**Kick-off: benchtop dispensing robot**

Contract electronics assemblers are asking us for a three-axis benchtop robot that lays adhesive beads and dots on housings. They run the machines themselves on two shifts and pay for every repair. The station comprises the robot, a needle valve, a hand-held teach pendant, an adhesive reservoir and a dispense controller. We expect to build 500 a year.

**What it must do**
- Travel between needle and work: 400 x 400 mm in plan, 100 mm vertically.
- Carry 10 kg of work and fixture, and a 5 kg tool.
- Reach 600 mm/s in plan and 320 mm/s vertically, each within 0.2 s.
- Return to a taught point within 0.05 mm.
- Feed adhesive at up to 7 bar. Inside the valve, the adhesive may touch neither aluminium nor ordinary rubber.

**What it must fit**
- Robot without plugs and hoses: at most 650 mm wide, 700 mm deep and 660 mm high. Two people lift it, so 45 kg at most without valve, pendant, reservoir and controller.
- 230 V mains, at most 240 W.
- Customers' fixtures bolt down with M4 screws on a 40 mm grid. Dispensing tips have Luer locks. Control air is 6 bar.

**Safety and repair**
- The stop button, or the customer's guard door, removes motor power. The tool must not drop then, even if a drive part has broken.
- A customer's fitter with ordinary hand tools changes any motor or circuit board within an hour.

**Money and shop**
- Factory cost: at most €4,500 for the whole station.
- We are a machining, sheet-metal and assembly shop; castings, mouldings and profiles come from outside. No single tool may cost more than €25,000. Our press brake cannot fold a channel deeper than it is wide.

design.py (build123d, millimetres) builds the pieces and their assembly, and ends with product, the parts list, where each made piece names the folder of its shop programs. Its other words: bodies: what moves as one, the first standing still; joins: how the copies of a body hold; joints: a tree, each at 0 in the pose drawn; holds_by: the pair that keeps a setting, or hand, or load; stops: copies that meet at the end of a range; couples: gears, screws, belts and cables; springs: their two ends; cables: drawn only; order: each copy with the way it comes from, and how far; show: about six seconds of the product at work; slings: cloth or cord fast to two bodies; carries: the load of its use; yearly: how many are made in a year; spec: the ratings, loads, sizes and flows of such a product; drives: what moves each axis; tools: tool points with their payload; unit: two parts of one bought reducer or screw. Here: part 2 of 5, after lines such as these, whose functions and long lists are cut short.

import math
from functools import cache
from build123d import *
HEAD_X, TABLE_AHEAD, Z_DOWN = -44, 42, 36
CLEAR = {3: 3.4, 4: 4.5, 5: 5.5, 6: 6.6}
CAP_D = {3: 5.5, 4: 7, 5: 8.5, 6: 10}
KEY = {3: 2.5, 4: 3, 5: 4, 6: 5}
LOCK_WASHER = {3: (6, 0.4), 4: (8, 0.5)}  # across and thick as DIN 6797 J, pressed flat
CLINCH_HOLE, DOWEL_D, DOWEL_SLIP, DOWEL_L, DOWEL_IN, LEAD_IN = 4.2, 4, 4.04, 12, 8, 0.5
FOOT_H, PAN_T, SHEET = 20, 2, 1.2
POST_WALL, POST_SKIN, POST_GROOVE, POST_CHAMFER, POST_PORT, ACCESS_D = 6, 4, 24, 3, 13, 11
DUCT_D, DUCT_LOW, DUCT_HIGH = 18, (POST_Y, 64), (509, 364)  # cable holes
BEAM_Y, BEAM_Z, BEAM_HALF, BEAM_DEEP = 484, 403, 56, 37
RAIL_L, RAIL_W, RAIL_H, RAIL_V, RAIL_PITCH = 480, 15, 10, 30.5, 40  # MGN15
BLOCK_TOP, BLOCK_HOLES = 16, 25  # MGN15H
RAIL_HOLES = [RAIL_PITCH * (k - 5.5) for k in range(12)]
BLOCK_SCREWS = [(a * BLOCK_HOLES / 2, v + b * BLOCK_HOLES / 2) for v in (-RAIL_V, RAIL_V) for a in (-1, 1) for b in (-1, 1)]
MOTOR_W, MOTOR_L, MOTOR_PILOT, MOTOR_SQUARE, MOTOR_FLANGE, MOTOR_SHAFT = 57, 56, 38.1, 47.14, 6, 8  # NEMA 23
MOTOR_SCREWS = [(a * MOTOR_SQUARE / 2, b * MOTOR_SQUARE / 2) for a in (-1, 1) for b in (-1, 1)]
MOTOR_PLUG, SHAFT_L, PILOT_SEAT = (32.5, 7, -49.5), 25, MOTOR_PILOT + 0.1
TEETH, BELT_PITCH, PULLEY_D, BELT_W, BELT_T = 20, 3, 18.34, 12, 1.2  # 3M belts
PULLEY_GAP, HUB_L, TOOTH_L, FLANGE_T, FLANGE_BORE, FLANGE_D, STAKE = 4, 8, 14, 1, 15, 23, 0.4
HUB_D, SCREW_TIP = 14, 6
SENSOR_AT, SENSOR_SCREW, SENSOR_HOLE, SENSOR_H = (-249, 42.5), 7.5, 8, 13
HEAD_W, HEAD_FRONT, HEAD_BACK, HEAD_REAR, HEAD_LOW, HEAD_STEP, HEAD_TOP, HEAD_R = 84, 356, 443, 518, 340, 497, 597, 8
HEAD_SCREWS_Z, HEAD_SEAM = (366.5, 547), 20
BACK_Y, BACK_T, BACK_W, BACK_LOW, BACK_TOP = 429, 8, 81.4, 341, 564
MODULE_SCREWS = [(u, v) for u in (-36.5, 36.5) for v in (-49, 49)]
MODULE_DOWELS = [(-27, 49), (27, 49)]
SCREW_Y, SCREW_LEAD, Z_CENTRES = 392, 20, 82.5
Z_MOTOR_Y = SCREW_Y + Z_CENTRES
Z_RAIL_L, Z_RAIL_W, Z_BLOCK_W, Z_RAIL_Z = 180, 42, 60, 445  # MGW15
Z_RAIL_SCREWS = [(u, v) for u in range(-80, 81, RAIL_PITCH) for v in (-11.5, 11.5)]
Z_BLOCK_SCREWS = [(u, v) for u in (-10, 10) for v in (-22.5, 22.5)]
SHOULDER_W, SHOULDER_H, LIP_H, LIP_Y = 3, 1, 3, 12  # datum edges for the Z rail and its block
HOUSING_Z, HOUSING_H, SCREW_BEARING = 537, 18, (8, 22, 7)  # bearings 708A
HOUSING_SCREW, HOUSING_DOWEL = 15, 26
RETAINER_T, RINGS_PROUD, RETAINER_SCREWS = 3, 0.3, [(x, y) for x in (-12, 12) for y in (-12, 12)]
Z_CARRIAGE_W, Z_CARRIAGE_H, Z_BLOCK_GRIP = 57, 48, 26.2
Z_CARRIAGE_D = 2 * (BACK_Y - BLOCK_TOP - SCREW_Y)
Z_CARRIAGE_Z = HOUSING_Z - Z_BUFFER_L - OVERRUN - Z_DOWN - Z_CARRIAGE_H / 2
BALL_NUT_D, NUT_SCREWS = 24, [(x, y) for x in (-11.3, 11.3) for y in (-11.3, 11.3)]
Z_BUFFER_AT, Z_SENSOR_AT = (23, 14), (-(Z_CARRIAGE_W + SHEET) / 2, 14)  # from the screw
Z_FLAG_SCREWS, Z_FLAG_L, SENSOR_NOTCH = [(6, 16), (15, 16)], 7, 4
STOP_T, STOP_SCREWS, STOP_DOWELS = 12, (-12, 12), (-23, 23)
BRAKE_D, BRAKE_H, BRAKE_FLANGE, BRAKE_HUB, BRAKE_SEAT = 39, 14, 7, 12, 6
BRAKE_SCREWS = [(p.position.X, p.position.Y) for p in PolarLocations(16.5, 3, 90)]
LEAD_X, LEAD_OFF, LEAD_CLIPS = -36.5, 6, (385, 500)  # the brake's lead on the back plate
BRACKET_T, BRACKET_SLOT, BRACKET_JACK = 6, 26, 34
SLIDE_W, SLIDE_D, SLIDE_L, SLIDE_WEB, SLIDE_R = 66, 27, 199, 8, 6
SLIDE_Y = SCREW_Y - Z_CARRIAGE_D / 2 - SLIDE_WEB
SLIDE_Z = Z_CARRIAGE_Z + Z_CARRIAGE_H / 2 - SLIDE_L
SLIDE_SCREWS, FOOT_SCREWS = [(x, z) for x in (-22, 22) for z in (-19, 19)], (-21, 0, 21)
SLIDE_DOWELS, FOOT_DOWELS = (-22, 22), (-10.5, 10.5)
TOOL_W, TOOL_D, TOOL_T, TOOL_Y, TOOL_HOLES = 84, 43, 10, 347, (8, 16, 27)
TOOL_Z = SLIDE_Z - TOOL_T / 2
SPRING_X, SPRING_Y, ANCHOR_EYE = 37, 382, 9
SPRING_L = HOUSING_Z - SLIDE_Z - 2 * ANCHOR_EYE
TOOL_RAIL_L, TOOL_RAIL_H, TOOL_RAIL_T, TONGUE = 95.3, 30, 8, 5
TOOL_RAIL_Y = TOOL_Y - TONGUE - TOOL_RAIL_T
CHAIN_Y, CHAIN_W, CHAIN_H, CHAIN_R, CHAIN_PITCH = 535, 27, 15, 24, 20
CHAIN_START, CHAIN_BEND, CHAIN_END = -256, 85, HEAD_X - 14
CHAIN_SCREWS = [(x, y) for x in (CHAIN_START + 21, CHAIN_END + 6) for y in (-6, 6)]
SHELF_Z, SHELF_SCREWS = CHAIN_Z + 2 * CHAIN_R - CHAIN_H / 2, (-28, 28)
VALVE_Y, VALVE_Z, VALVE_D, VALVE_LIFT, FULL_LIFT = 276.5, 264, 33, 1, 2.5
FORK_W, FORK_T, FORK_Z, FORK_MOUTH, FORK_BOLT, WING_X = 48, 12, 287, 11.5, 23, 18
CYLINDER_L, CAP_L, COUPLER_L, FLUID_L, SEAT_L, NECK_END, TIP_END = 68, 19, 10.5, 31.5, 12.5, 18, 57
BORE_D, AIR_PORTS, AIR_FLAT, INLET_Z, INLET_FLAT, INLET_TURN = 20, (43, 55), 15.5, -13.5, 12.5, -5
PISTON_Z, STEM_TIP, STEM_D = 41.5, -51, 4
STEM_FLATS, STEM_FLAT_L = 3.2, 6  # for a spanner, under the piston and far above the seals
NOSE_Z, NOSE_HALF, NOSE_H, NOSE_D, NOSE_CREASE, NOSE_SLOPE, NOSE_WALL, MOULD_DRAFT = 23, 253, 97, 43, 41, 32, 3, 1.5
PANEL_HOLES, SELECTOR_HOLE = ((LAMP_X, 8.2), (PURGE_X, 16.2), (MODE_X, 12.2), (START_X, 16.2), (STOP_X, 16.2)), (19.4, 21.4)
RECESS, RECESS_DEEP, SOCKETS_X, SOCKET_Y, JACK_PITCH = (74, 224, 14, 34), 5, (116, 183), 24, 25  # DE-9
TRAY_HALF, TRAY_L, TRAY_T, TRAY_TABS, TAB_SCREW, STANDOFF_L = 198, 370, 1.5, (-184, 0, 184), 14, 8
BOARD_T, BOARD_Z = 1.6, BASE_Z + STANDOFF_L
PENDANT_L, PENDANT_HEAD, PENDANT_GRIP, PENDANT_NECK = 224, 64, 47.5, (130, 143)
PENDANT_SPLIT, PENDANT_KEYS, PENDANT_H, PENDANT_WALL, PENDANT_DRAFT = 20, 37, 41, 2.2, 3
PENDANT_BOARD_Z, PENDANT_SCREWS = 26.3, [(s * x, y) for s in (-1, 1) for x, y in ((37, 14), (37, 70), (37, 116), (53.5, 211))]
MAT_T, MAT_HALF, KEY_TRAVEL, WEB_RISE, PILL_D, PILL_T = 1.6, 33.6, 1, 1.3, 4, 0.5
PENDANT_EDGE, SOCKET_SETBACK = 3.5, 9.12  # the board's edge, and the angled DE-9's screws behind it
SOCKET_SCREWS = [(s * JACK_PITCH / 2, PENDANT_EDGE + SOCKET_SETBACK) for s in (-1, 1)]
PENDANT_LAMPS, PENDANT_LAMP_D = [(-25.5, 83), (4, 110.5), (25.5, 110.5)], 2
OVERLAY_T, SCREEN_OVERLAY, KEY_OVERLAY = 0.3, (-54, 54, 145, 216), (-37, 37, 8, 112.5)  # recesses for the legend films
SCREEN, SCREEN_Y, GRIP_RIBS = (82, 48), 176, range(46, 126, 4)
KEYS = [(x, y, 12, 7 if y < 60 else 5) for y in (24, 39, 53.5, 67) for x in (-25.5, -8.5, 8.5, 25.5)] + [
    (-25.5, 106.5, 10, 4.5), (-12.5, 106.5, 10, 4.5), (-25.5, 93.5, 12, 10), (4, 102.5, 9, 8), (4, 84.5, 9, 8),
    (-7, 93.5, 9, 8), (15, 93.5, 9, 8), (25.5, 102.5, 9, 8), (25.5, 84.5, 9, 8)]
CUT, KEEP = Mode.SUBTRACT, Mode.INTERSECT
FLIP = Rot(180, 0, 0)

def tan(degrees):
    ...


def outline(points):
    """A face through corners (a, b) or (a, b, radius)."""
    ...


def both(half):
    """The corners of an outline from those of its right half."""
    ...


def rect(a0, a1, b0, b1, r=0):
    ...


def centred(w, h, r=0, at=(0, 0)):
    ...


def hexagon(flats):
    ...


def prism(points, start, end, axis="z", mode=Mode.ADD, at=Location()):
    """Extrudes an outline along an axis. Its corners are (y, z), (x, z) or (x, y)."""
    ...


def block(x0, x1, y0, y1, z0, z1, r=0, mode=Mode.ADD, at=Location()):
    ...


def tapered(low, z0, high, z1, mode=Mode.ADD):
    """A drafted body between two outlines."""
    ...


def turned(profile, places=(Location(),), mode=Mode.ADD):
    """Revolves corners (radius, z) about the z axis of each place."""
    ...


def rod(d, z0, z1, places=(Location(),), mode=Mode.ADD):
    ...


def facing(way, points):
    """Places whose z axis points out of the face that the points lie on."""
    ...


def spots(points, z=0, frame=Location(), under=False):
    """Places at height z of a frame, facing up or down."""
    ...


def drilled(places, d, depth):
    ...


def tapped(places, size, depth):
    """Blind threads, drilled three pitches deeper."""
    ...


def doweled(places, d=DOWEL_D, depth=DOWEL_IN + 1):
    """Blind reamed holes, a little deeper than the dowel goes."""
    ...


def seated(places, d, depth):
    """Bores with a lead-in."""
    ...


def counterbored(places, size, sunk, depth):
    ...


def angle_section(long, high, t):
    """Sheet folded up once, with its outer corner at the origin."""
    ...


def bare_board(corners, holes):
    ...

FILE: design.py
# ---------------------------------------------------------------- head
def make_z_back_plate():
    """Its y runs up from its lower edge, z forward from its front face."""
    up = lambda points: [(x, z - BACK_LOW) for x, z in points]
    with BuildPart() as part:
        block(-BACK_W / 2, BACK_W / 2, 0, BACK_TOP - BACK_LOW, -BACK_T, 0)
        prism(centred(SHOULDER_W, Z_RAIL_L, 0, ((Z_RAIL_W + SHOULDER_W) / 2, Z_RAIL_Z - BACK_LOW)), 0, SHOULDER_H)
        middle = HOUSING_Z + HOUSING_H / 2
        drilled(spots(up([(LEAD_X, z) for z in LEAD_CLIPS])), 3, BACK_T)
        drilled(spots(up([(v, Z_RAIL_Z + u) for u, v in Z_RAIL_SCREWS] + [(x, SHELF_Z - 14) for x in SHELF_SCREWS])), 4, BACK_T)
        drilled(spots(up([(u, BEAM_Z + v) for u, v in MODULE_SCREWS] + [(x, BACK_LOW + STOP_T / 2) for x in STOP_SCREWS])), CLEAR[4], BACK_T)
        drilled(spots(up([(u, BEAM_Z + v) for u, v in MODULE_DOWELS] + [(s * HOUSING_DOWEL, middle) for s in (-1, 1)] + [(x, BACK_LOW + STOP_T / 2) for x in STOP_DOWELS])), DOWEL_SLIP, BACK_T)
        drilled(spots(up([(s * HOUSING_SCREW, middle) for s in (-1, 1)])), CLEAR[5], BACK_T)
        tapped(facing("+y", [(s * BRACKET_SLOT, BACK_TOP - BACK_LOW, -BACK_T / 2) for s in (-1, 1)]), 4, 9)
        for way, x in (("-x", -BACK_W / 2), ("+x", BACK_W / 2)):
            tapped(facing(way, [(x, z - BACK_LOW, -BACK_T / 2) for z in HEAD_SCREWS_Z]), 3, 7.5)
    return part.part


def make_z_carriage():
    """Its lip bears on the guide block's datum side."""
    front, top, half, lip = -Z_CARRIAGE_D / 2, Z_CARRIAGE_H / 2, Z_CARRIAGE_W / 2, Z_BLOCK_W / 2
    with BuildPart() as part:
        prism([(-half, front, 1), (half, front, 1), (half, LIP_Y), (lip + SHOULDER_W, LIP_Y), (lip + SHOULDER_W, LIP_H - front), (lip, LIP_H - front), (lip, -front), (-half, -front)], -top, top)
        block(-2 * half, Z_SENSOR_AT[0] + 7, Z_SENSOR_AT[1] - 7, half, top - SENSOR_NOTCH, top, 3.5, CUT)
        seated([Pos(0, 0, top)], BALL_NUT_D, Z_CARRIAGE_H)
        doweled(facing("-y", [(x, front, 0) for x in SLIDE_DOWELS]))
        tapped(spots(NUT_SCREWS, top), 4, 10)
        counterbored(facing("-y", [(v, front, u) for u, v in Z_BLOCK_SCREWS]), 4, Z_CARRIAGE_D - Z_BLOCK_GRIP, Z_CARRIAGE_D)
        tapped(facing("-y", [(x, front, z) for x, z in SLIDE_SCREWS]), 4, 10)
        tapped(facing("-x", [(-Z_CARRIAGE_W / 2, y, z) for y, z in Z_FLAG_SCREWS]), 3, 6)
    return part.part


def make_z_flag():
    top, y = Z_CARRIAGE_H / 2, Z_SENSOR_AT[1]
    with BuildPart() as part:
        prism([(1, top - 13, 1), (20, top - 13, 1), (20, top, 1), (y + 3, top), (y + 3, top + Z_FLAG_L), (y - 3, top + Z_FLAG_L), (y - 3, top), (1, top, 1)], -SHEET, 0)
        drilled(spots(Z_FLAG_SCREWS), CLEAR[3], SHEET)
    return part.part


def make_bearing_housing():
    back, seat = BACK_Y - SCREW_Y, SCREW_BEARING[1] / 2
    floor = HOUSING_H + RINGS_PROUD - 2 * SCREW_BEARING[2]  # the retainer bears on the rings, not on the housing
    with BuildPart() as part:
        prism([(-40.4, -18, 2), (40.4, -18, 2), (40.4, back, 2), (-30, back), (-40.4, back - 15)], 0, HOUSING_H)  # the brake's lead passes the cut corner
        turned([(0, HOUSING_H), (seat + 0.5, HOUSING_H), (seat, HOUSING_H - 0.5), (seat, floor), (9, floor), (9, 0), (0, 0)], mode=CUT)  # H7 for bearings 708A
        tapped(spots(RETAINER_SCREWS, HOUSING_H), 3, 7)
        tapped(facing("+y", [(s * HOUSING_SCREW, back, HOUSING_H / 2) for s in (-1, 1)]), 5, 10)
        doweled(facing("+y", [(s * HOUSING_DOWEL, back, HOUSING_H / 2) for s in (-1, 1)]))
        x, y = Z_SENSOR_AT
        tapped(spots([(x, y - SENSOR_SCREW), (x, y + SENSOR_SCREW), (-SPRING_X, SPRING_Y - SCREW_Y), (SPRING_X, SPRING_Y - SCREW_Y)], under=True), 3, 7)
        drilled(spots([Z_SENSOR_AT], HOUSING_H), SENSOR_HOLE, HOUSING_H)
        tapped(spots([Z_BUFFER_AT], under=True), 4, 8)
    return part.part


def make_bearing_retainer():
    with BuildPart() as part:
        prism(centred(34, 34, 4), 0, RETAINER_T)
        drilled(spots([(0, 0)], RETAINER_T), 18, RETAINER_T)
        drilled(spots(RETAINER_SCREWS, RETAINER_T), CLEAR[3], RETAINER_T)
    return part.part


SLEEVE = (8.1, 12, 4)


def make_bearing_sleeve():
    with BuildPart() as part:
        turned(rect(SLEEVE[0] / 2, SLEEVE[1] / 2, 0, SLEEVE[2]))
    return part.part


def make_z_stop():
    """Carries the lower buffer, and the brake in a seat under the ball screw."""
    back = BACK_Y - SCREW_Y
    with BuildPart() as part:
        block(-28, 28, -17, back, 0, STOP_T, 2)
        seated([Pos(0, 0, STOP_T)], BRAKE_D, STOP_T - BRAKE_SEAT)
        drilled(spots(BRAKE_SCREWS, BRAKE_SEAT), 3, BRAKE_SEAT)
        doweled(facing("+y", [(x, back, STOP_T / 2) for x in STOP_DOWELS]))
        drilled(spots([Z_BUFFER_AT], STOP_T), 4, STOP_T)
        tapped(facing("+y", [(x, back, STOP_T / 2) for x in STOP_SCREWS]), 4, 10)
    return part.part


BRACKET_LIP = BACK_Y + BACK_T + 2.5 - Z_MOTOR_Y


def make_motor_bracket():
    """Slides on the back plate's top edge; two jack screws in its lip tighten the belt."""
    slots = BACK_Y + BACK_T / 2 - Z_MOTOR_Y
    with BuildPart() as part:
        prism([(-30, slots - 9), (40, slots - 9, 3), (40, 29, 3), (-40, 29, 3), (-40, slots + 3)], 0, BRACKET_T)  # the brake's lead passes the cut corner
        block(-40, 40, BRACKET_LIP, BRACKET_LIP + 6, -9, 0)
        seated([FLIP], PILOT_SEAT, BRACKET_T)  # NEMA 23
        drilled(spots(MOTOR_SCREWS, BRACKET_T), 4, BRACKET_T)
        for s in (-1, 1):
            prism(centred(CLEAR[4], CLEAR[4] + 5, CLEAR[4] / 2, (s * BRACKET_SLOT, slots)), 0, BRACKET_T, mode=CUT)
        drilled(facing("-y", [(s * BRACKET_JACK, BRACKET_LIP, -4.5) for s in (-1, 1)]), 4, 6)
    return part.part


SLIDE_SECTION = both([(SLIDE_W / 2, 0, SLIDE_R), (SLIDE_W / 2, SLIDE_D, 1), (SLIDE_W / 2 - 4, SLIDE_D, 1), (SLIDE_W / 2 - 4, SLIDE_WEB, 0.5)])


def make_z_slide():
    with BuildPart() as part:
        prism(SLIDE_SECTION, 0, SLIDE_L)
        counterbored(facing("-y", [(x, 0, Z_CARRIAGE_Z - SLIDE_Z + z) for x, z in SLIDE_SCREWS]), 4, 4.5, SLIDE_WEB)
        tapped(spots([(x, SLIDE_WEB / 2) for x in FOOT_SCREWS], under=True), 4, 9)
        drilled(facing("-y", [(x, 0, Z_CARRIAGE_Z - SLIDE_Z) for x in SLIDE_DOWELS]), DOWEL_SLIP, SLIDE_WEB)
        doweled(spots([(x, SLIDE_WEB / 2) for x in FOOT_DOWELS], under=True))
    return part.part


def make_tool_plate():
    """y = 0 is its front edge, z = 0 its top."""
    with BuildPart() as part:
        prism(both([(TOOL_W / 2 - 3, 0), (TOOL_W / 2, 3), (TOOL_W / 2, TOOL_D - 3), (TOOL_W / 2 - 3, TOOL_D)]), -TOOL_T, 0)
        tapped(facing("-y", [(s * x, 0, -TOOL_T / 2) for x in TOOL_HOLES for s in (-1, 1)]), 4, 9)
        counterbored(spots([(x, SLIDE_Y + SLIDE_WEB / 2 - TOOL_Y) for x in FOOT_SCREWS], -TOOL_T, under=True), 4, 5, TOOL_T)
        doweled(spots([(x, SLIDE_Y + SLIDE_WEB / 2 - TOOL_Y) for x in FOOT_DOWELS]), DOWEL_SLIP, DOWEL_L - DOWEL_IN + 1)
        drilled(spots([(s * SPRING_X, SPRING_Y - TOOL_Y) for s in (-1, 1)]), 3, TOOL_T)
    return part.part


def head_sheet(mode):
    """The cover's front and sides, parted by a dressed weld behind the left corner. y = 0 is its front, z = 0 its top."""
    half, deep, high = HEAD_W / 2, HEAD_REAR - HEAD_FRONT, HEAD_TOP - HEAD_LOW
    with BuildPart() as part:
        prism(both([(half, 0, HEAD_R), (half, deep), (half - SHEET, deep), (half - SHEET, SHEET, HEAD_R - SHEET)]), -high, 0)
        back, step = HEAD_BACK - HEAD_FRONT, HEAD_STEP - HEAD_TOP
        prism([(0, 0), (0, -high), (back, -high, 1), (back, step, 4), (deep, step, 1), (deep, 0, 2 * SHEET)], -half, half, "x", KEEP)
        drilled(facing("+x", [(half, BACK_Y + BACK_T / 2 - HEAD_FRONT, z - HEAD_TOP) for z in HEAD_SCREWS_Z]), CLEAR[3], HEAD_W)
        block(-half, 0, HEAD_SEAM, deep, -high, 0, mode=mode)
    return part.part


def make_head_cover():
    return head_sheet(CUT)


def make_head_side():  # the brake can't fold so deep a channel
    return head_sheet(KEEP)


def make_head_lid():
    """Top and rear wall of the head cover, welded in and dressed."""
    half, deep = HEAD_W / 2 - SHEET, HEAD_REAR - HEAD_FRONT
    with BuildPart() as part:
        prism([(deep - y, -z, *r) for y, z, *r in angle_section(deep - SHEET, HEAD_TOP - SHELF_Z - CHAIN_H - 1, SHEET)], -half, half, "x")
        prism(both([(half, SHEET, HEAD_R - SHEET), (half, deep)]), HEAD_STEP - HEAD_TOP, 0, mode=KEEP)
    return part.part


def make_chain_bracket():
    """y = 0 is the back plate's rear face, z = 0 the shelf that the chain's end lies on."""
    reach = CHAIN_Y - BACK_Y - BACK_T
    with BuildPart() as part:
        prism([(y, -z, *r) for y, z, *r in angle_section(reach + CHAIN_W / 2, 21, TRAY_T)], -36, 36, "x")
        prism([(37, 40), (37, 120), (4, 120), (4, 80, 5)], -2, 0, mode=CUT)
        drilled(facing("-y", [(x, 0, -14) for x in SHELF_SCREWS]), CLEAR[4], TRAY_T)
        drilled(spots([(x - HEAD_X, reach + y) for x, y in CHAIN_SCREWS[2:]]), CLINCH_HOLE, TRAY_T)
    return part.part


# ---------------------------------------------------------------- tool
RAIL_SLOT = TOOL_RAIL_T + 0.05


def tool_rail_section(stock=0):
    back = TOOL_RAIL_T + stock
    return [(y, z, *r) for z, y, *r in both([(TOOL_RAIL_H / 2, 0, 0.5), (TOOL_RAIL_H / 2, back), (TOOL_T / 2, back), (TOOL_T / 2, TOOL_RAIL_T + TONGUE, 0.5)])]


def make_tool_rail():
    with BuildPart() as part:
        prism(tool_rail_section(), -TOOL_RAIL_L / 2, TOOL_RAIL_L / 2, "x")
        counterbored(facing("-y", [(s * TOOL_HOLES[2], 0, 0) for s in (-1, 1)]), 4, 4.5, TOOL_RAIL_T + TONGUE)
        tapped(spots([(x, TOOL_RAIL_T / 2) for x in (-2 * WING_X, -WING_X, 0, WING_X, 2 * WING_X)], TOOL_RAIL_H / 2), 4, 9)  # places for the bracket's wing screw
    return part.part


def make_valve_bracket():
    """A slit fork about the valve's axis; heel and lip straddle the tool rail, so that it cannot swivel."""
    back, half = TOOL_RAIL_Y - VALVE_Y, FORK_W / 2
    ledge = TOOL_Z + TOOL_RAIL_H / 2 - FORK_Z
    with BuildPart() as part:
        prism([(-FORK_MOUTH, 0), (back - 12, 0), (back - 12, ledge - TOOL_RAIL_H), (back, ledge - TOOL_RAIL_H), (back, ledge),
               (back + RAIL_SLOT, ledge), (back + RAIL_SLOT, 0), (back + 12, 0), (back + 12, FORK_T), (-FORK_MOUTH, FORK_T)], -half, half, "x")
        drilled(spots([(0, 0)], FORK_T), VALVE_D + 0.05, FORK_T)
        prism(rect(-2, 2, 0, back - 15, 2), 0, FORK_T, mode=CUT)
        drilled(facing("+x", [(half, FORK_BOLT, FORK_T / 2)]), CLEAR[5], half)
        drilled(facing("-x", [(-half, FORK_BOLT, FORK_T / 2)]), 5, half)
        drilled(spots([(WING_X, back + TOOL_RAIL_T / 2)], FORK_T), CLEAR[4], FORK_T - ledge)
    return part.part


SOCKET_THREAD, SOCKET_DEEP, GLAND_BOSS = 7, 8.6, (5.5, 8.5)


def spigot(z, way):
    """Corners of an M16 x 1 spigot on the face at z, from its root: relief, thread, and the nose that squeezes an O-ring 12 x 1.5."""
    return [(r, z + way * h) for r, h in ((7.25, 0), (7.25, 2), (8, 2), (8, 5.3), (7.3, 6), (7.3, 7.4))]


def gland_spigot(z, way):
    """The same with a boss inside that ring, which holds a stem seal."""
    corners, (r, high) = spigot(z, way), GLAND_BOSS
    return [*corners, (r, corners[-1][1]), (r, z + way * high)]


def socket(z, way):
    """Corners of the M16 x 1 socket that takes it, from its mouth."""
    return [(r, z + way * h) for r, h in ((8, 0), (8, SOCKET_THREAD), (7.5, SOCKET_THREAD), (7.5, SOCKET_DEEP))]


STEM_HOLE, GLAND = STEM_D + 0.1, (6.4, 1.9)  # for O-ring 4 x 1.5
CYLINDER_PROFILE = [(14.2, 0), (14.5, 0.3), (14.5, 11), (VALVE_D / 2, 19), (VALVE_D / 2, CYLINDER_L - 0.3), (VALVE_D / 2 - 0.3, CYLINDER_L)]
CYLINDER_FLOOR = 39
CYLINDER_BORE = [(11.5, CYLINDER_L - 8.5), (BORE_D / 2 + 0.3, CYLINDER_L - 8.5), (BORE_D / 2 + 0.3, AIR_PORTS[1] - 2.8), (BORE_D / 2, AIR_PORTS[1] - 4), (BORE_D / 2, CYLINDER_FLOOR)]


def make_valve_cylinder():
    top = CYLINDER_L
    with BuildPart() as part:  # M24 x 1 for the cap
        turned([*CYLINDER_PROFILE, (12, top), (12, top - SOCKET_THREAD), (11.5, top - SOCKET_THREAD), *CYLINDER_BORE, (STEM_HOLE / 2, CYLINDER_FLOOR), (STEM_HOLE / 2, SOCKET_DEEP), *socket(0, 1)[::-1]])
        ports = facing("+x", [(AIR_FLAT, 0, z) for z in AIR_PORTS])
        rod(10, 0, 2, ports, CUT)
        drilled(ports, 5, 7)  # M5 air ports
    return part.part


CAP_PROFILE = [(11.3, -7.5), (11.3, -6), (12, -5.3), (12, -2), (11.25, -2), (11.25, 0), (VALVE_D / 2 - 0.3, 0), (VALVE_D / 2, 0.3), (VALVE_D / 2, CAP_L - 0.5), (VALVE_D / 2 - 0.5, CAP_L)]
SPRING_SEAT, SPRING_POCKET = 4, 16.5
CAP_BORE = [(5.5, CAP_L), (5, CAP_L - 1), (5, CAP_L - 7)]


def make_valve_cap():
    with BuildPart() as part:  # M8 x 1 for the adjuster
        turned([(SPRING_POCKET / 2, -7.5), *CAP_PROFILE, *CAP_BORE, (4, CAP_L - 7), (4, SPRING_SEAT), (SPRING_POCKET / 2, SPRING_SEAT)])
    return part.part


KNOB_D, KNOB_H, FLUTE_D = 30, 22, 6
FLUTES = list(PolarLocations(KNOB_D / 2 + 2.2, 14))
ADJUSTER_Z = CYLINDER_L + CAP_L + VALVE_LIFT
ADJUSTER_PROFILE = [(2.5, PISTON_Z + 13 + VALVE_LIFT - ADJUSTER_Z), (3, PISTON_Z + 13.5 + VALVE_LIFT - ADJUSTER_Z), (3, -17), (4, -16), (4, -8.5), (3.25, -8.5), (3.25, -6.5), (4.95, -6.5), (4.95, 0),
                    (KNOB_D / 2, 0), (KNOB_D / 2, KNOB_H, 3), (8, KNOB_H)]
ADJUSTER_GROOVE = (3.8, -5.5, -3.5)
CIRCLIP_T = 0.7
CIRCLIP_Z = SPRING_SEAT - CAP_L - FULL_LIFT - CIRCLIP_T  # it meets the cap at full lift, with both air seals 1 inside their bores
CIRCLIP_GROOVE = (2.85, CIRCLIP_Z, CIRCLIP_Z + 0.8)  # for DIN 471 6


def make_valve_adjuster():
    """The fluted knob; its spindle stops the piston, and holds the valve shut when the knob is screwed home."""
    with BuildPart() as part:
        turned([(0, ADJUSTER_PROFILE[0][1]), *ADJUSTER_PROFILE, (8, KNOB_H - 0.6), (0, KNOB_H - 0.6)])
        for r, z0, z1 in (ADJUSTER_GROOVE, CIRCLIP_GROOVE):
            turned(rect(r, 6, z0, z1), mode=CUT)
        rod(FLUTE_D, 0, KNOB_H, FLUTES, CUT)
    return part.part


PISTON_PROFILE = [(4.5, 0), (4.5, 3.5), (9.65, 3.5), (9.95, 3.8), (9.95, 8.7), (9.65, 9), (6, 9), (6, 12.5), (5.5, 13)]
PISTON_GROOVE = (8.8, 5, 7)


def make_valve_piston():
    with BuildPart() as part:
        turned([(0, 0), *PISTON_PROFILE, (0, 13)])
        turned(rect(PISTON_GROOVE[0], 11, *PISTON_GROOVE[1:]), mode=CUT)
        tapped([FLIP], 3, 8)
    return part.part


SEAT_RISE = tan(31)  # stem and seat meet on a 118 degree cone
STEM_PROFILE = [(0.3, STEM_TIP), (1.7, STEM_TIP + 1.4 * SEAT_RISE), (1.7, STEM_TIP + 3.5), (STEM_D / 2, STEM_TIP + 5), (STEM_D / 2, PISTON_Z), (1.15, PISTON_Z), (1.15, PISTON_Z + 1), (1.5, PISTON_Z + 1), (1.5, PISTON_Z + 6.1), (1.1, PISTON_Z + 6.5)]


def make_valve_stem():
    with BuildPart() as part:
        turned([(0, STEM_TIP), *STEM_PROFILE, (0, STEM_PROFILE[-1][1])])
        for turn in (0, 180):
            block(-STEM_D, STEM_D, STEM_FLATS / 2, STEM_D, PISTON_Z - STEM_FLAT_L, PISTON_Z, mode=CUT, at=Rot(0, 0, turn))
    return part.part


COUPLER_FLATS, WEEP_D, WEEP_TOP = 30, 5, -3


def make_valve_coupler():
    """Joins the air and fluid sides, with the air seal in its top; its foot backs the lip seal, and a leak leaves by the weep hole."""
    top, foot = GLAND_BOSS[1], -COUPLER_L - GLAND_BOSS[1]
    with BuildPart() as part:
        turned([(STEM_HOLE / 2, top), *gland_spigot(0, 1)[::-1], (15, 0), (16, -1), (16, 1 - COUPLER_L), (15, -COUPLER_L), *gland_spigot(-COUPLER_L, -1), (STEM_HOLE / 2, foot)])
        prism(hexagon(COUPLER_FLATS), -30, 30, mode=KEEP)
        drilled([Pos(0, 0, top)], *GLAND)
        rod(WEEP_D, foot, WEEP_TOP, mode=CUT)
        drilled(facing("+y", [(0, COUPLER_FLATS / 2, -COUPLER_L / 2)]), 2, COUPLER_FLATS / 2)
    return part.part


FLUID_PROFILE = [(13.45, -FLUID_L), (13.75, 0.3 - FLUID_L), (13.75, -0.3), (13.45, 0)]
LIP_SEAL_D, LIP_SEAL_H = 8, 3
LIP_SEAT = [(LIP_SEAL_D / 2 + 0.3, -SOCKET_DEEP), (LIP_SEAL_D / 2, -SOCKET_DEEP - LEAD_IN), (LIP_SEAL_D / 2, -GLAND_BOSS[1] - LIP_SEAL_H)]  # the seal's lips stand in the open chamber


def make_fluid_body():
    with BuildPart() as part:
        turned([*FLUID_PROFILE, *socket(0, -1), *LIP_SEAT, (3.5, LIP_SEAT[-1][1]), (3.5, SOCKET_DEEP - FLUID_L), *socket(-FLUID_L, 1)[::-1]])
        turned([(0, 2), (6, 2), (6, 0), (4, 0), (4, -5), (3.5, -5), (3.5, -7), (1.5, -7), (1.5, -11), (0, -11)], facing("+x", [(INLET_FLAT, 0, INLET_Z)]), CUT)  # M8 x 1 inlet
    return part.part


SEAT_Z = -COUPLER_L - FLUID_L
SEAT_EDGE = STEM_TIP + 0.5 * SEAT_RISE - SEAT_Z
SEAT_BORE = 6.8
SEAT_CONE = SEAT_EDGE + (SEAT_BORE / 2 - 0.8) * SEAT_RISE
OUTLET_THREAD, OUTLET_DEEP = 5.8 - NECK_END, 7 - NECK_END  # M5 for the Luer lock adapter
SEAT_PROFILE = [(4.8, -NECK_END), (5.2, 0.4 - NECK_END), (5.2, -SEAT_L), (13.25, -SEAT_L), (13.75, 0.5 - SEAT_L), (13.75, 0), *spigot(0, 1)]


def make_valve_seat():
    with BuildPart() as part:
        turned([(0.8, OUTLET_DEEP), (2.1, OUTLET_DEEP), (2.1, OUTLET_THREAD), (2.5, OUTLET_THREAD), (2.5, -NECK_END), *SEAT_PROFILE,
                (4.5, 7.4), (4.5, 0), (SEAT_BORE / 2, 0), (SEAT_BORE / 2, SEAT_CONE), (0.8, SEAT_EDGE)])
        for s in (-1, 1):
            prism(centred(30, 6, 0, (0, s * 15)), -SEAT_L, 6 - SEAT_L, mode=CUT)  # spanner flats
    return part.part


GUIDE_D, GUIDE_L, GUIDE_FLAT = 9.04, 6, 3.1


def make_stem_guide():
    """Three lobes centre the stem; the adhesive passes their flats and the recess under them."""
    with BuildPart() as part:
        turned([(STEM_HOLE / 2, GUIDE_L), (GUIDE_D / 2, GUIDE_L), (GUIDE_D / 2, 0), (3.5, 0), (3.5, 1.5), (STEM_HOLE / 2, 1.5)])
        for k in range(3):
            block(GUIDE_FLAT, 6, -5, 5, 0, GUIDE_L, mode=CUT, at=Rot(0, 0, 120 * k))
    return part.part


# ---------------------------------------------------------------- pendant
def pendant_outline(by):
    """The case's outline, drawn in by so much."""
    slant = by * math.tan(math.atan2(PENDANT_HEAD - PENDANT_GRIP, PENDANT_NECK[1] - PENDANT_NECK[0]) / 2)
    return both([(PENDANT_GRIP - by, by, 8 - by), (PENDANT_GRIP - by, PENDANT_NECK[0] + slant, 5 + by), (PENDANT_HEAD - by, PENDANT_NECK[1] + slant, 8 - by), (PENDANT_HEAD - by, PENDANT_L - by, 8 - by)])


def pendant_half(inset, front):
    """The front or back half's outside, or with an inset the room in it; z = 0 is the seam."""
    high = (PENDANT_H - PENDANT_SPLIT if front else PENDANT_SPLIT) - inset
    with BuildPart() as body:
        if front:
            low = PENDANT_KEYS - PENDANT_SPLIT - inset
            tapered(pendant_outline(inset), 0, pendant_outline(inset + 25 * tan(PENDANT_DRAFT)), 25)
            prism([(-5, 0), (230, 0), (230, high), (126, high, 10 - inset), (114, low, 10 + inset), (-5, low)], -80, 80, "x", KEEP)
            rim = [e for e in body.edges() if min(v.Z for v in e.vertices()) > 1 and (abs(e.center().X) > 30 or not 20 < e.center().Y < 200)]
        else:
            tapered(pendant_outline(inset + high * tan(PENDANT_DRAFT)), -high, pendant_outline(inset), 0)
            rim = body.edges().group_by(Axis.Z)[0]
        fillet(rim, 3.5 - inset)
        if not inset:  # grip grooves
            z = 14 if front else -17
            for s in (-1, 1):
                extrude([outline(centred(1, 1.6, 0, (s * PENDANT_GRIP, y))) for y in GRIP_RIBS], 20, dir=(-s * abs(z) * tan(PENDANT_DRAFT), 0, z), mode=CUT)
    return body.part


def socket_window():
    prism(both([(16, -6.6), (16.3, 0), (16, 6.6)]), -1, PENDANT_WALL + 1, "y", KEEP)  # for DE-9

def pendant_front_parts():
    """The front shell's outside, and the room that the core leaves in it."""
    skin, hollow = pendant_half(0, True), pendant_half(PENDANT_WALL, True)
    keys, top, board = PENDANT_KEYS - PENDANT_SPLIT, PENDANT_H - PENDANT_SPLIT, PENDANT_BOARD_Z + BOARD_T - PENDANT_SPLIT
    with BuildPart() as outside:
        add(skin)
        extrude([Pos(0, 0, keys) * outline(centred(w + 0.8, h + 0.8, 1.9, (x, y))) for x, y, w, h in KEYS], PENDANT_WALL, dir=(0, 0, -1), mode=CUT)
        tapered(centred(*SCREEN, 1, (0, SCREEN_Y)), top - PENDANT_WALL, centred(SCREEN[0] + 1, SCREEN[1] + 1, 1.5, (0, SCREEN_Y)), top, CUT)
        for film, z in ((SCREEN_OVERLAY, top), (KEY_OVERLAY, keys)):
            block(*film, z - OVERLAY_T, z + 1, 2, CUT)
        drilled(spots(PENDANT_LAMPS, keys), PENDANT_LAMP_D + 0.5, PENDANT_WALL)
    with BuildPart() as room:
        add(skin)
        socket_window()
        add(hollow)
        turned([(1.2, board), (2.9, board), (3.05, top), (1.05, top)], spots(PENDANT_SCREWS), CUT)
        for x in (-17, 17):  # ribs that hold the key mat down
            tapered(centred(1, 48, 0, (x, 45)), board + MAT_T - 0.2, centred(1.3, 48.3, 0, (x, 45)), keys, CUT)
    return outside.part, room.part


def pendant_back_parts():
    """The back shell's outside with its screw wells, the room in it, and the posts that rise past the seam."""
    skin, hollow = pendant_half(0, False), pendant_half(PENDANT_WALL, False)
    board, screws = PENDANT_BOARD_Z - PENDANT_SPLIT, spots(PENDANT_SCREWS)
    with BuildPart() as posts:
        turned([(0, 0), (4.62, 0), (4.5, board), (0, board)], screws)
    with BuildPart() as outside:
        add([skin, posts.part])
        turned([(0, -PENDANT_SPLIT), (3.5, -PENDANT_SPLIT), (3.05, board - 2), (1.6, board - 2), (1.6, board), (0, board)], screws, CUT)
    with BuildPart() as room:
        add(skin)
        socket_window()
        add(hollow)
        turned([(0, -PENDANT_SPLIT), (5, -PENDANT_SPLIT), (4.62, 0), (0, 0)], screws, CUT)
    return outside.part, room.part, posts.part


def shell(outside, room):
    with BuildPart() as part:
        add(outside)
        add(room, mode=CUT)
    return part.part


def make_pendant_front():
    return shell(*pendant_front_parts())


def make_pendant_back():
    return shell(*pendant_back_parts()[:2])


def key_mat_parts():
    """The mat's outside, and the vented rooms under its keys. Each key stands on a conical web, 0.45 thick, that buckles; its pip is moulded on to a carbon pill."""
    top, foot = PENDANT_KEYS + KEY_TRAVEL + 0.3 - PENDANT_BOARD_Z - BOARD_T, MAT_T + WEB_RISE
    grown = lambda x, y, w, h, by: centred(w + 2 * by, h + 2 * by, 1.5 + by, (x, y))
    sections = lambda key, *rows: [Pos(0, 0, z) * outline(grown(*key, by)) for z, by in rows]
    with BuildPart() as outside:
        block(-MAT_HALF, MAT_HALF, 18, 114, 0, MAT_T, 2)
        drilled(spots(PENDANT_LAMPS, MAT_T), PENDANT_LAMP_D + 1.4, MAT_T)
        for key in KEYS:
            loft(sections(key, (MAT_T, 1.15), (foot, 0.15), (top, 0)), ruled=True)
    with BuildPart() as rooms:
        extrude([outline(centred(2 * MAT_HALF, 1, 0, (0, y))) for y in sorted({key[1] for key in KEYS})], 0.4, dir=(0, 0, 1))
        for key in KEYS:
            loft(sections(key, (0, 0.9), (MAT_T - 0.4, 0.9), (foot - 0.4, -0.1)), ruled=True)
        rod(PILL_D, KEY_TRAVEL + PILL_T, foot, spots([key[:2] for key in KEYS]), CUT)
    return outside.part, rooms.part


def make_key_mat():
    return shell(*key_mat_parts())


PENDANT_BOARD = both([(39, PENDANT_EDGE), (42.5, 7), (42.5, 134), (58.5, 147), (58.5, 215), (55, 218.5)])


def make_pendant_board():
    return bare_board(PENDANT_BOARD, PENDANT_SCREWS + SOCKET_SCREWS)


# ---------------------------------------------------------------- standard parts
def shank(d, length):
    return [(d / 2, 0), (d / 2, 0.12 * d - length), (0.38 * d, -length), (0, -length)]


@cache
def cap_screw(d, length):  # ISO 4762
    with BuildPart() as part:
        turned([(0, d), (CAP_D[d] / 2 - 0.1 * d, d), (CAP_D[d] / 2, 0.9 * d), (CAP_D[d] / 2, 0), *shank(d, length)])
        prism(hexagon(KEY[d]), 0.45 * d, d, mode=CUT)
    return part.part


@cache
def button_screw(d, length):  # ISO 7380
    with BuildPart() as part:
        turned([(0, 0.55 * d), (0.62 * d, 0.55 * d, 0.45 * d), (0.95 * d, 0.1 * d), (0.95 * d, 0), *shank(d, length)])
        prism(hexagon(KEY[d] - 0.5), 0.22 * d, d, mode=CUT)
    return part.part


@cache
def sunk_screw(d, length):  # ISO 10642
    with BuildPart() as part:
        turned([(0, 0), (1.12 * d, 0), (d / 2, -0.62 * d), *shank(d, length)[1:]])
        prism(hexagon(KEY[d] - 0.5), -0.44 * d, 0, mode=CUT)
    return part.part


@cache
def set_screw(d, length):  # ISO 4026
    with BuildPart() as part:
        turned([(0, 0), *shank(d, length)])
        prism(hexagon(d / 2), -d / 2, 0, mode=CUT)
    return part.part


@cache
def tapping_screw(d, length):
    with BuildPart() as part:
        turned([(0, 0.83 * d), (0.62 * d, 0.83 * d), (0.95 * d, 0.48 * d), (0.95 * d, 0), (d / 2, 0), (d / 2, 0.8 * d - length), (0.1 * d, -length), (0, -length)])
        prism(centred(d, 0.2 * d), 0.4 * d, d, mode=CUT)
        prism(centred(0.2 * d, d), 0.4 * d, d, mode=CUT)
    return part.part


def hex_bolt(d, length, flats, high):  # ISO 4017
    with BuildPart() as part:
        prism(hexagon(flats), 0, high)
        turned([(0, high), (flats / 2, high), (flats, high - flats * 0.3), (flats, 0), (0, 0)], mode=KEEP)
        turned([(0, 0), *shank(d, length)])
    return part.part


@cache
def nut(d, flats, high):
    with BuildPart() as part:
        prism(hexagon(flats), 0, high)
        rod(d, 0, high, mode=CUT)
    return part.part


@cache
def ring(bore, d, high):
    with BuildPart() as part:
        turned(rect(bore / 2, d / 2, 0, high))
    return part.part


def lock_washer(d):
    """Its inner teeth keep it on the screw's thread; they are not drawn."""
    return ring(d + 0.2, *LOCK_WASHER[d])


@cache
def o_ring(bore, cord):
    with BuildPart() as part:
        Torus((bore + cord) / 2, cord / 2)
    return part.part


@cache
def make_dowel():  # ISO 2338
    r = DOWEL_D / 2
    with BuildPart() as part:
        turned([(0, 0), (r - 0.4, 0), (r, 0.4), (r, DOWEL_L - 0.4), (r - 0.4, DOWEL_L), (0, DOWEL_L)])
    return part.part


@cache
def make_e_clip():  # DIN 6799 4
    with BuildPart() as part:
        turned(rect(2, 4.5, 0, 0.7))
        block(0, 5, -1.65, 1.65, 0, 0.7, mode=CUT)
    return part.part


def make_circlip():  # DIN 471 6
    with BuildPart() as part:
        rod(8.3, 0, CIRCLIP_T)
        block(2, 5.2, -2.6, 2.6, 0, CIRCLIP_T, 1)
        rod(2 * CIRCLIP_GROOVE[0], 0, CIRCLIP_T, mode=CUT)
        block(0, 6, -0.3, 0.3, 0, CIRCLIP_T, mode=CUT)
        drilled(spots([(4, -1.4), (4, 1.4)], CIRCLIP_T), 1.2, CIRCLIP_T)
    return part.part


@cache
def make_clinch_nut():
    with BuildPart() as part:
        turned([(1.5, -0.9), (CLINCH_HOLE / 2, -0.9), (CLINCH_HOLE / 2, 0), (3.15, 0), (3.15, 1.5), (1.5, 1.5)])
    return part.part


@cache
def hex_post(d, flats, high, stud, deep):
    with BuildPart() as part:
        prism(hexagon(flats), 0, high)
        turned([(0, 0), *shank(d, stud)])
        rod(d, high - deep, high, mode=CUT)
    return part.part


def make_wing_screw():
    with BuildPart() as part:
        turned([(0, 14), (2.5, 14), (2.5, 3), (4.5, 2), (4.5, 0), *shank(4, 12)])
        prism(both([(3, 10), (13, 16, 2), (13, 38, 5)]), -2, 2, "x")
        prism(centred(4, 6, 1, (0, 28)), -2, 2, "x", CUT)
    return part.part


@cache
def make_foot():
    with BuildPart() as part:
        turned([(2.75, 0), (14, 0), (12.5, -FOOT_H, 2), (5.5, -FOOT_H), (5.5, -8), (2.75, -8)])
    return part.part


@cache
def make_hole_plug():
    r = ACCESS_D / 2 - 0.05
    with BuildPart() as part:
        turned([(0, 0.8), (r + 0.5, 0.8), (r + 1, 0), (r, 0), (r, -POST_SKIN - 0.05), (r + 0.4, -POST_SKIN - 0.05), (r - 0.3, -POST_SKIN - 2), (r - 0.9, -POST_SKIN - 2), (r - 0.9, 0), (0, 0)])
        for turn in (0, 90):
            block(-7, 7, -1, 1, -7, 0, mode=CUT, at=Rot(0, 0, turn))
    return part.part


@cache
def make_cable_bush():
    r, behind = DUCT_D / 2 - 0.05, -POST_WALL - 0.05
    with BuildPart() as part:
        turned([(r - 1.2, 1, 0.8), (r + 0.9, 1), (r + 0.9, 0), (r, 0), (r, behind), (r + 0.5, behind), (r - 0.3, behind - 2), (r - 1.2, behind - 2)])
        for turn in (45, 135):
            block(-11, 11, -1, 1, behind - 2, 0, mode=CUT, at=Rot(0, 0, turn))
    return part.part


@cache
def buffer(length):
    with BuildPart() as part:
        turned([(0, length), (4.5, length, 1), (5, 0), *shank(4, 6)])
    return part.part


# ---------------------------------------------------------------- bought drive parts
@cache
def guide_rail(length, wide, high, holes, size):
    with BuildPart() as part:
        prism(both([(wide / 2, 0), (wide / 2, high - 4.2), (wide / 2 - 1, high - 3), (wide / 2, high - 1.8), (wide / 2, high)]), -length / 2, length / 2, "x")
        counterbored(spots(holes, high), size, 4.5, high)
    return part.part


@cache
def guide_block(length, wide, rail_w, rail_h, holes, size):
    side = rail_w / 2 + 0.04
    with BuildPart() as part:
        block(8 - length / 2, length / 2 - 8, -wide / 2, wide / 2, 4, BLOCK_TOP)
        block(-length / 2, length / 2, 0.4 - wide / 2, wide / 2 - 0.4, 4, BLOCK_TOP - 0.5)  # end caps with wipers
        prism(both([(side, 0), (side, rail_h - 4.2), (side - 1, rail_h - 3), (side, rail_h - 1.8), (side, rail_h + 0.04)]), -length / 2, length / 2, "x", CUT)
        drilled(spots(holes, BLOCK_TOP), size, 5)
    return part.part


def make_rail():
    return guide_rail(RAIL_L, RAIL_W, RAIL_H, tuple((u, 0) for u in RAIL_HOLES), 3)


BLOCK_THREADS = tuple((u, v + RAIL_V) for u, v in BLOCK_SCREWS[:4])


def make_guide_block():
    return guide_block(58.8, 32, RAIL_W, RAIL_H, BLOCK_THREADS, 3)


def make_z_rail():
    return guide_rail(Z_RAIL_L, Z_RAIL_W, 9.5, tuple(Z_RAIL_SCREWS), 4)


def make_z_block():
    return guide_block(54.8, Z_BLOCK_W, Z_RAIL_W, 9.5, tuple(Z_BLOCK_SCREWS), 4)


@cache
def make_motor():
    half = MOTOR_W / 2
    with BuildPart() as part:
        prism(centred(MOTOR_W, MOTOR_W, 4), -MOTOR_L, 0)
        for x, y in MOTOR_SCREWS:
            prism(centred(20, 20, 5, (math.copysign(half, x), math.copysign(half, y))), -MOTOR_L, -MOTOR_FLANGE, mode=CUT)
        rod(MOTOR_PILOT, 0, 1.6)
        block(half, MOTOR_PLUG[0] + 4, -MOTOR_PLUG[1], MOTOR_PLUG[1], MOTOR_PLUG[2] - 5, MOTOR_PLUG[2] + 5)  # keyed socket
        drilled(spots(MOTOR_SCREWS), CLEAR[4], MOTOR_FLANGE)
        turned([(0, 2), (MOTOR_SHAFT / 2 + 0.03, 2), (MOTOR_SHAFT / 2 + 0.03, -9.95), (15.2, -9.95), (15.2, -46.05), (0, -46.05)], mode=CUT)
    return part.part


def two_flats(d, z0, z1):
    for turn in (0, 90):
        block(d / 2 - 0.5, d, -d, d, z0, z1, mode=CUT, at=Rot(0, 0, turn))


@cache
def make_rotor():
    with BuildPart() as part:
        turned([(0, SHAFT_L), (MOTOR_SHAFT / 2 - 0.4, SHAFT_L), (MOTOR_SHAFT / 2 - 0.01, SHAFT_L - 0.4), (MOTOR_SHAFT / 2 - 0.01, -10), (15, -10), (15, -46), (0, -46)])
        two_flats(MOTOR_SHAFT, PULLEY_GAP, SHAFT_L)
    return part.part


RINGS_TOP = HOUSING_Z + HOUSING_H + RINGS_PROUD
JOURNAL_Z, LOCK_Z, LOCK_H = RINGS_TOP - 2 * SCREW_BEARING[2], RINGS_TOP + SLEEVE[2], 6.5


def make_lock_nut():  # RN8
    with BuildPart() as part:
        prism(centred(14, 14, 2), 0, LOCK_H)
        rod(8, 0, LOCK_H, mode=CUT)
        prism(hexagon(1.5), 5.5, 7, "x", CUT, Pos(0, 0, LOCK_H / 2))  # its set screw
    return part.part


def make_ball_screw():
    """z = 0 is the shoulder under its bearings. One tip takes the pulley, the other the brake's hub."""
    seat, foot, tip = BACK_TOP + PULLEY_GAP - JOURNAL_Z, BACK_LOW + BRAKE_SEAT + BRAKE_H + 3 - JOURNAL_Z, SCREW_TIP / 2 - 0.01
    with BuildPart() as part:
        turned([(0, foot - 12), (2.2, foot - 12), (tip, foot - 11.2), (tip, foot), (5.5, foot), (6, foot + 0.5), (6, 0), (4, 0), (4, seat), (tip, seat), (tip, seat + 19.6), (2.6, seat + 20), (0, seat + 20)])
        two_flats(SCREW_TIP, seat + 0.5, seat + 20)
        two_flats(SCREW_TIP, foot - 12, foot - 0.5)
    return part.part


def make_brake():
    """Springs clamp its disc unless the coil is fed."""
    with BuildPart() as part:
        turned([(4, 0), (BRAKE_D / 2 - 0.02, 0), (BRAKE_D / 2 - 0.02, BRAKE_H), (BRAKE_HUB / 2 + 0.2, BRAKE_H), (BRAKE_HUB / 2 + 0.2, BRAKE_FLANGE - 0.2), (4, BRAKE_FLANGE - 0.2)])
        rod(25.4, BRAKE_H - 3.1, BRAKE_H - 1.4, mode=CUT)
        drilled(spots(BRAKE_SCREWS, BRAKE_H), 6.4, BRAKE_H - BRAKE_FLANGE)
        drilled(spots(BRAKE_SCREWS, BRAKE_H), CLEAR[3], BRAKE_H)
    return part.part


def make_brake_disc():
    with BuildPart() as bore:
        rod(SCREW_TIP, 0, BRAKE_H)
        two_flats(SCREW_TIP + 0.02, 0, BRAKE_H)
    with BuildPart() as part:
        rod(BRAKE_HUB, BRAKE_FLANGE, BRAKE_H)
        rod(25, BRAKE_H - 3, BRAKE_H - 1.5)
        add(bore.part, mode=CUT)
    return part.part


@cache
def make_lead_clip():
    with BuildPart() as part:
        block(-3.5, 3.5, -4, 9, 0, 1.5, 1)
        prism(both([(3, 0), (3, LEAD_OFF + 3, 2.5)]), 5, 9, "y")
        drilled(facing("+y", [(0, 9, LEAD_OFF)]), 3, 4)
        block(-1, 1, 5, 9, LEAD_OFF, LEAD_OFF + 3, mode=CUT)
        drilled([Pos(0, 0, 1.5)], CLEAR[3], 1.5)
    return part.part


def make_ball_nut():
    with BuildPart() as part:
        turned([(6.03, -40), (BALL_NUT_D / 2 - 0.5, -40), (BALL_NUT_D / 2 - 0.02, -39.5), (BALL_NUT_D / 2 - 0.02, 0), (21, 0), (21, 8), (6.03, 8)])
        block(-30, 30, -16.5, 16.5, -40, 8, mode=KEEP)
        counterbored(spots(NUT_SCREWS, 8), 4, 4.2, 8)
        drilled(facing("+x", [(21, 0, 4)]), 3, 6)  # grease hole
    return part.part


@cache
def belt(centres):
    """The belt's corded back; its teeth lie in the pulleys' grooves and are not drawn."""
    with BuildPart() as part:
        with BuildSketch():
            SlotCenterToCenter(centres, PULLEY_D + 2 * BELT_T)
            SlotCenterToCenter(centres, PULLEY_D, mode=CUT)
        extrude(amount=BELT_W / 2, both=True)
    return part.part


@cache
def make_sensor():
    with BuildPart() as part:
        prism(centred(22, 8, 1), 0, 1.5)
        prism(both([(6, 0), (6, SENSOR_H), (2.5, SENSOR_H), (2.5, 2.5)]), -3, 3, "x")
        prism(centred(6, 4), -8, 0)  # keyed socket, through the wall
        drilled(spots([(-SENSOR_SCREW, 0), (SENSOR_SCREW, 0)], 1.5), CLEAR[3], 1.5)
    return part.part


@cache
def make_spring_post():
    with BuildPart() as part:
        turned([(0, ANCHOR_EYE + 2.2), (2.2, ANCHOR_EYE + 2.2, 1), (2.2, 0), *shank(3, 6)])
        for s in (-1, 1):
            prism(centred(6, 3, 0, (0, s * 2.1)), 5, 12, mode=CUT)
        drilled(facing("+y", [(0, 2, ANCHOR_EYE)]), 2, 4)
    return part.part


@cache
def make_z_spring():
    """From eye to eye; the lower hook has a long leg, so that the coil stays under the cover."""
    hook, wire, leg = 2.65, 0.35, 62
    with BuildPart() as part:
        with Locations(*facing("+x", [(0, 0, hook + 0.55), (0, 0, SPRING_L - hook - 0.55)])):
            Torus(hook, wire)
        rod(1.8 * wire, 2 * hook + 0.55, leg + 0.3)
        rod(6, leg, SPRING_L - 2 * hook - 0.5)
        rod(4.6, leg + 0.7, SPRING_L - 2 * hook - 1.2, mode=CUT)
    return part.part


def chain_place(s):
    """The place s along the chain's middle line, x along it and y towards the inside of its bend."""
    run, bend = CHAIN_BEND - CHAIN_START, math.pi * CHAIN_R
    if s <= run:
        return Pos(CHAIN_START + s, 0)
    turn = min(s - run, bend) / CHAIN_R
    return Pos(CHAIN_BEND, CHAIN_R) * Rot(0, 0, math.degrees(turn)) * Pos(max(s - run - bend, 0), -CHAIN_R)


def make_cable_chain():
    """Drawn in the x y plane: side bands with their pivots, cross bars and two end brackets."""
    length, half, side = 2 * CHAIN_BEND - CHAIN_START - CHAIN_END + math.pi * CHAIN_R, CHAIN_H / 2, CHAIN_W / 2
    top, pins = 2 * CHAIN_R, [30 + CHAIN_PITCH * k for k in range(int((length - 40) / CHAIN_PITCH) + 1)]
    band = [(CHAIN_START, -half), (CHAIN_BEND + CHAIN_R + half, -half, CHAIN_R + half), (CHAIN_BEND + CHAIN_R + half, top + half, CHAIN_R + half), (CHAIN_END, top + half), (CHAIN_END, top - half),
            (CHAIN_BEND + CHAIN_R - half, top - half, CHAIN_R - half), (CHAIN_BEND + CHAIN_R - half, half, CHAIN_R - half), (CHAIN_START + 20, half), (CHAIN_START, 0)]
    with BuildPart() as part:
        prism(band, -side, 3 - side)
        prism(band, side - 3, side)
        bars = [chain_place(s + CHAIN_PITCH / 2) * Pos(0, y, 1 - side) * outline(centred(wide, 1.6)) for s in pins[:-1] for y, wide in ((1.9 - half, 12), (half - 1.3, 7))]
        extrude(bars, CHAIN_W - 2, dir=(0, 0, 1))
        block(CHAIN_START + 16, CHAIN_START + 27, -half, 2 - half, 1 - side, side - 1)
        block(CHAIN_END, CHAIN_END + 13, top - half, top - half + 2, 1 - side, side - 1)
        seam = outline([(4, -9), (9, 0, 8), (4, 9), (4.9, 9), (9.9, 0, 8), (4.9, -9)])
        for z in (-side, side - 1):
            extrude([chain_place(s) * Pos(0, 0, z) * seam for s in pins], 1, dir=(0, 0, 1), mode=CUT)
            rod(5, z, z + 1, [chain_place(s) for s in pins], CUT)
        drilled(facing("+y", [(x, (top if k > 1 else 0) + 2 - half, z) for k, (x, z) in enumerate(CHAIN_SCREWS)]), CLEAR[3], 2)
    return part.part


# ---------------------------------------------------------------- bought electrics
SWITCH_L, SELECTOR_L, LAMP_L, TERMINAL_T = 30, 33, 14, 6  # with their tags


@cache
def push_button(wide, high, proud, barrel):
    with BuildPart() as part:
        prism(centred(wide, high, 1), 0, proud)
        rod(barrel, -12, 0)
        rod(barrel - 2, -SWITCH_L, -12)
    return part.part


@cache
def lens(wide, high, thick, r):
    with BuildPart() as part:
        prism(centred(wide, high, r), 0, thick)
        fillet(part.edges().group_by(Axis.Z)[-1], min(0.8, thick / 2))
    return part.part


def make_purge_guard():
    with BuildPart() as part:
        prism(centred(20, 24, 1), 0, 7)
        prism(centred(17, 21), 0, 5.8, mode=CUT)
        drilled(spots([(0, 0)], 7), 16.5, 2)
        rod(3, -6, 6, facing("+x", [(0, 12.5, 3)]))
    return part.part


def make_lamp():
    with BuildPart() as part:
        turned([(0, 3.5), (2, 3.5, 1.4), (2, 1.5), (3.2, 2.5), (4.7, 0.8), (4.7, 0), (4, 0), (4, -LAMP_L), (0, -LAMP_L)])
    return part.part


def barbs(wide, high, panel):
    """Two catches that spring out behind a panel."""
    prism(both([(wide / 2, -panel - 4), (wide / 2 + 0.6, -panel - 0.05)]), -high / 2, high / 2, "y")


def make_selector():
    wide, high = (size - 0.4 for size in SELECTOR_HOLE)
    with BuildPart() as part:
        prism(centred(22.5, 24, 0.5), 0, 2)
        prism(centred(wide, high, 2.2), -SELECTOR_L, 0)
        barbs(wide, 8, NOSE_WALL)
        for x in (-4, 4):
            prism(centred(5, 7, 0, (x, 0)), 1, 2, mode=CUT)
            for y in (-7.5, 7.5):
                prism(centred(4.5, 3, 0.5, (x, y)), 2, 4)
    return part.part


def make_stop_switch():
    with BuildPart() as part:
        turned([(0, 8), (11, 8), (11.5, 0.8), (21.5, 0.8), (21.5, 0), (8, 0), (8, -12), (7, -12), (7, -SWITCH_L), (0, -SWITCH_L)])
    return part.part


def make_stop_mushroom():
    with BuildPart() as part:
        turned([(0, 0), (10, 0), (10, 3), (16, 4), (16, 14, 4), (8, 16), (7.5, 15.6), (0, 15.6)])
    return part.part


def d_shell(wide, high):
    return both([(wide / 2 - high * tan(10), -high / 2, 2), (wide / 2, high / 2, 2)])


@cache
def d_socket(pitch, pins):
    """A D-subminiature socket, its flange on z = 0."""
    with BuildPart() as part:
        prism(centred(pitch + 6, 12.5, 1), 0, 0.8)
        prism(d_shell(pitch - 8, 8), 0.8, 6.5)
        prism(centred(pitch - 6.2, 10.6, 1), -9, 0)
        drilled(spots([(-pitch / 2, 0), (pitch / 2, 0)], 0.8), 3.2, 0.8)
        drilled(spots([(1.385 * (k - (pins - 1) / 2), 1.42 * (-1) ** k) for k in range(pins)], 6.5), 1.1, 4)
    return part.part


def make_pendant_socket():
    """An angled DE-9 with its jack posts; two screws hold it under the board."""
    with BuildPart() as part:
        prism(centred(JACK_PITCH + 6, 12.6), -13, 0.8)
        prism(d_shell(JACK_PITCH - 8, 8), 0.8, 6.5)
        turned(rect(1.5, 2.4, 0.8, 5.8), spots([(-JACK_PITCH / 2, 0), (JACK_PITCH / 2, 0)]))
        drilled(facing("+y", [(x, 6.3, -SOCKET_SETBACK) for x, _ in SOCKET_SCREWS]), 3, 6)
    return part.part
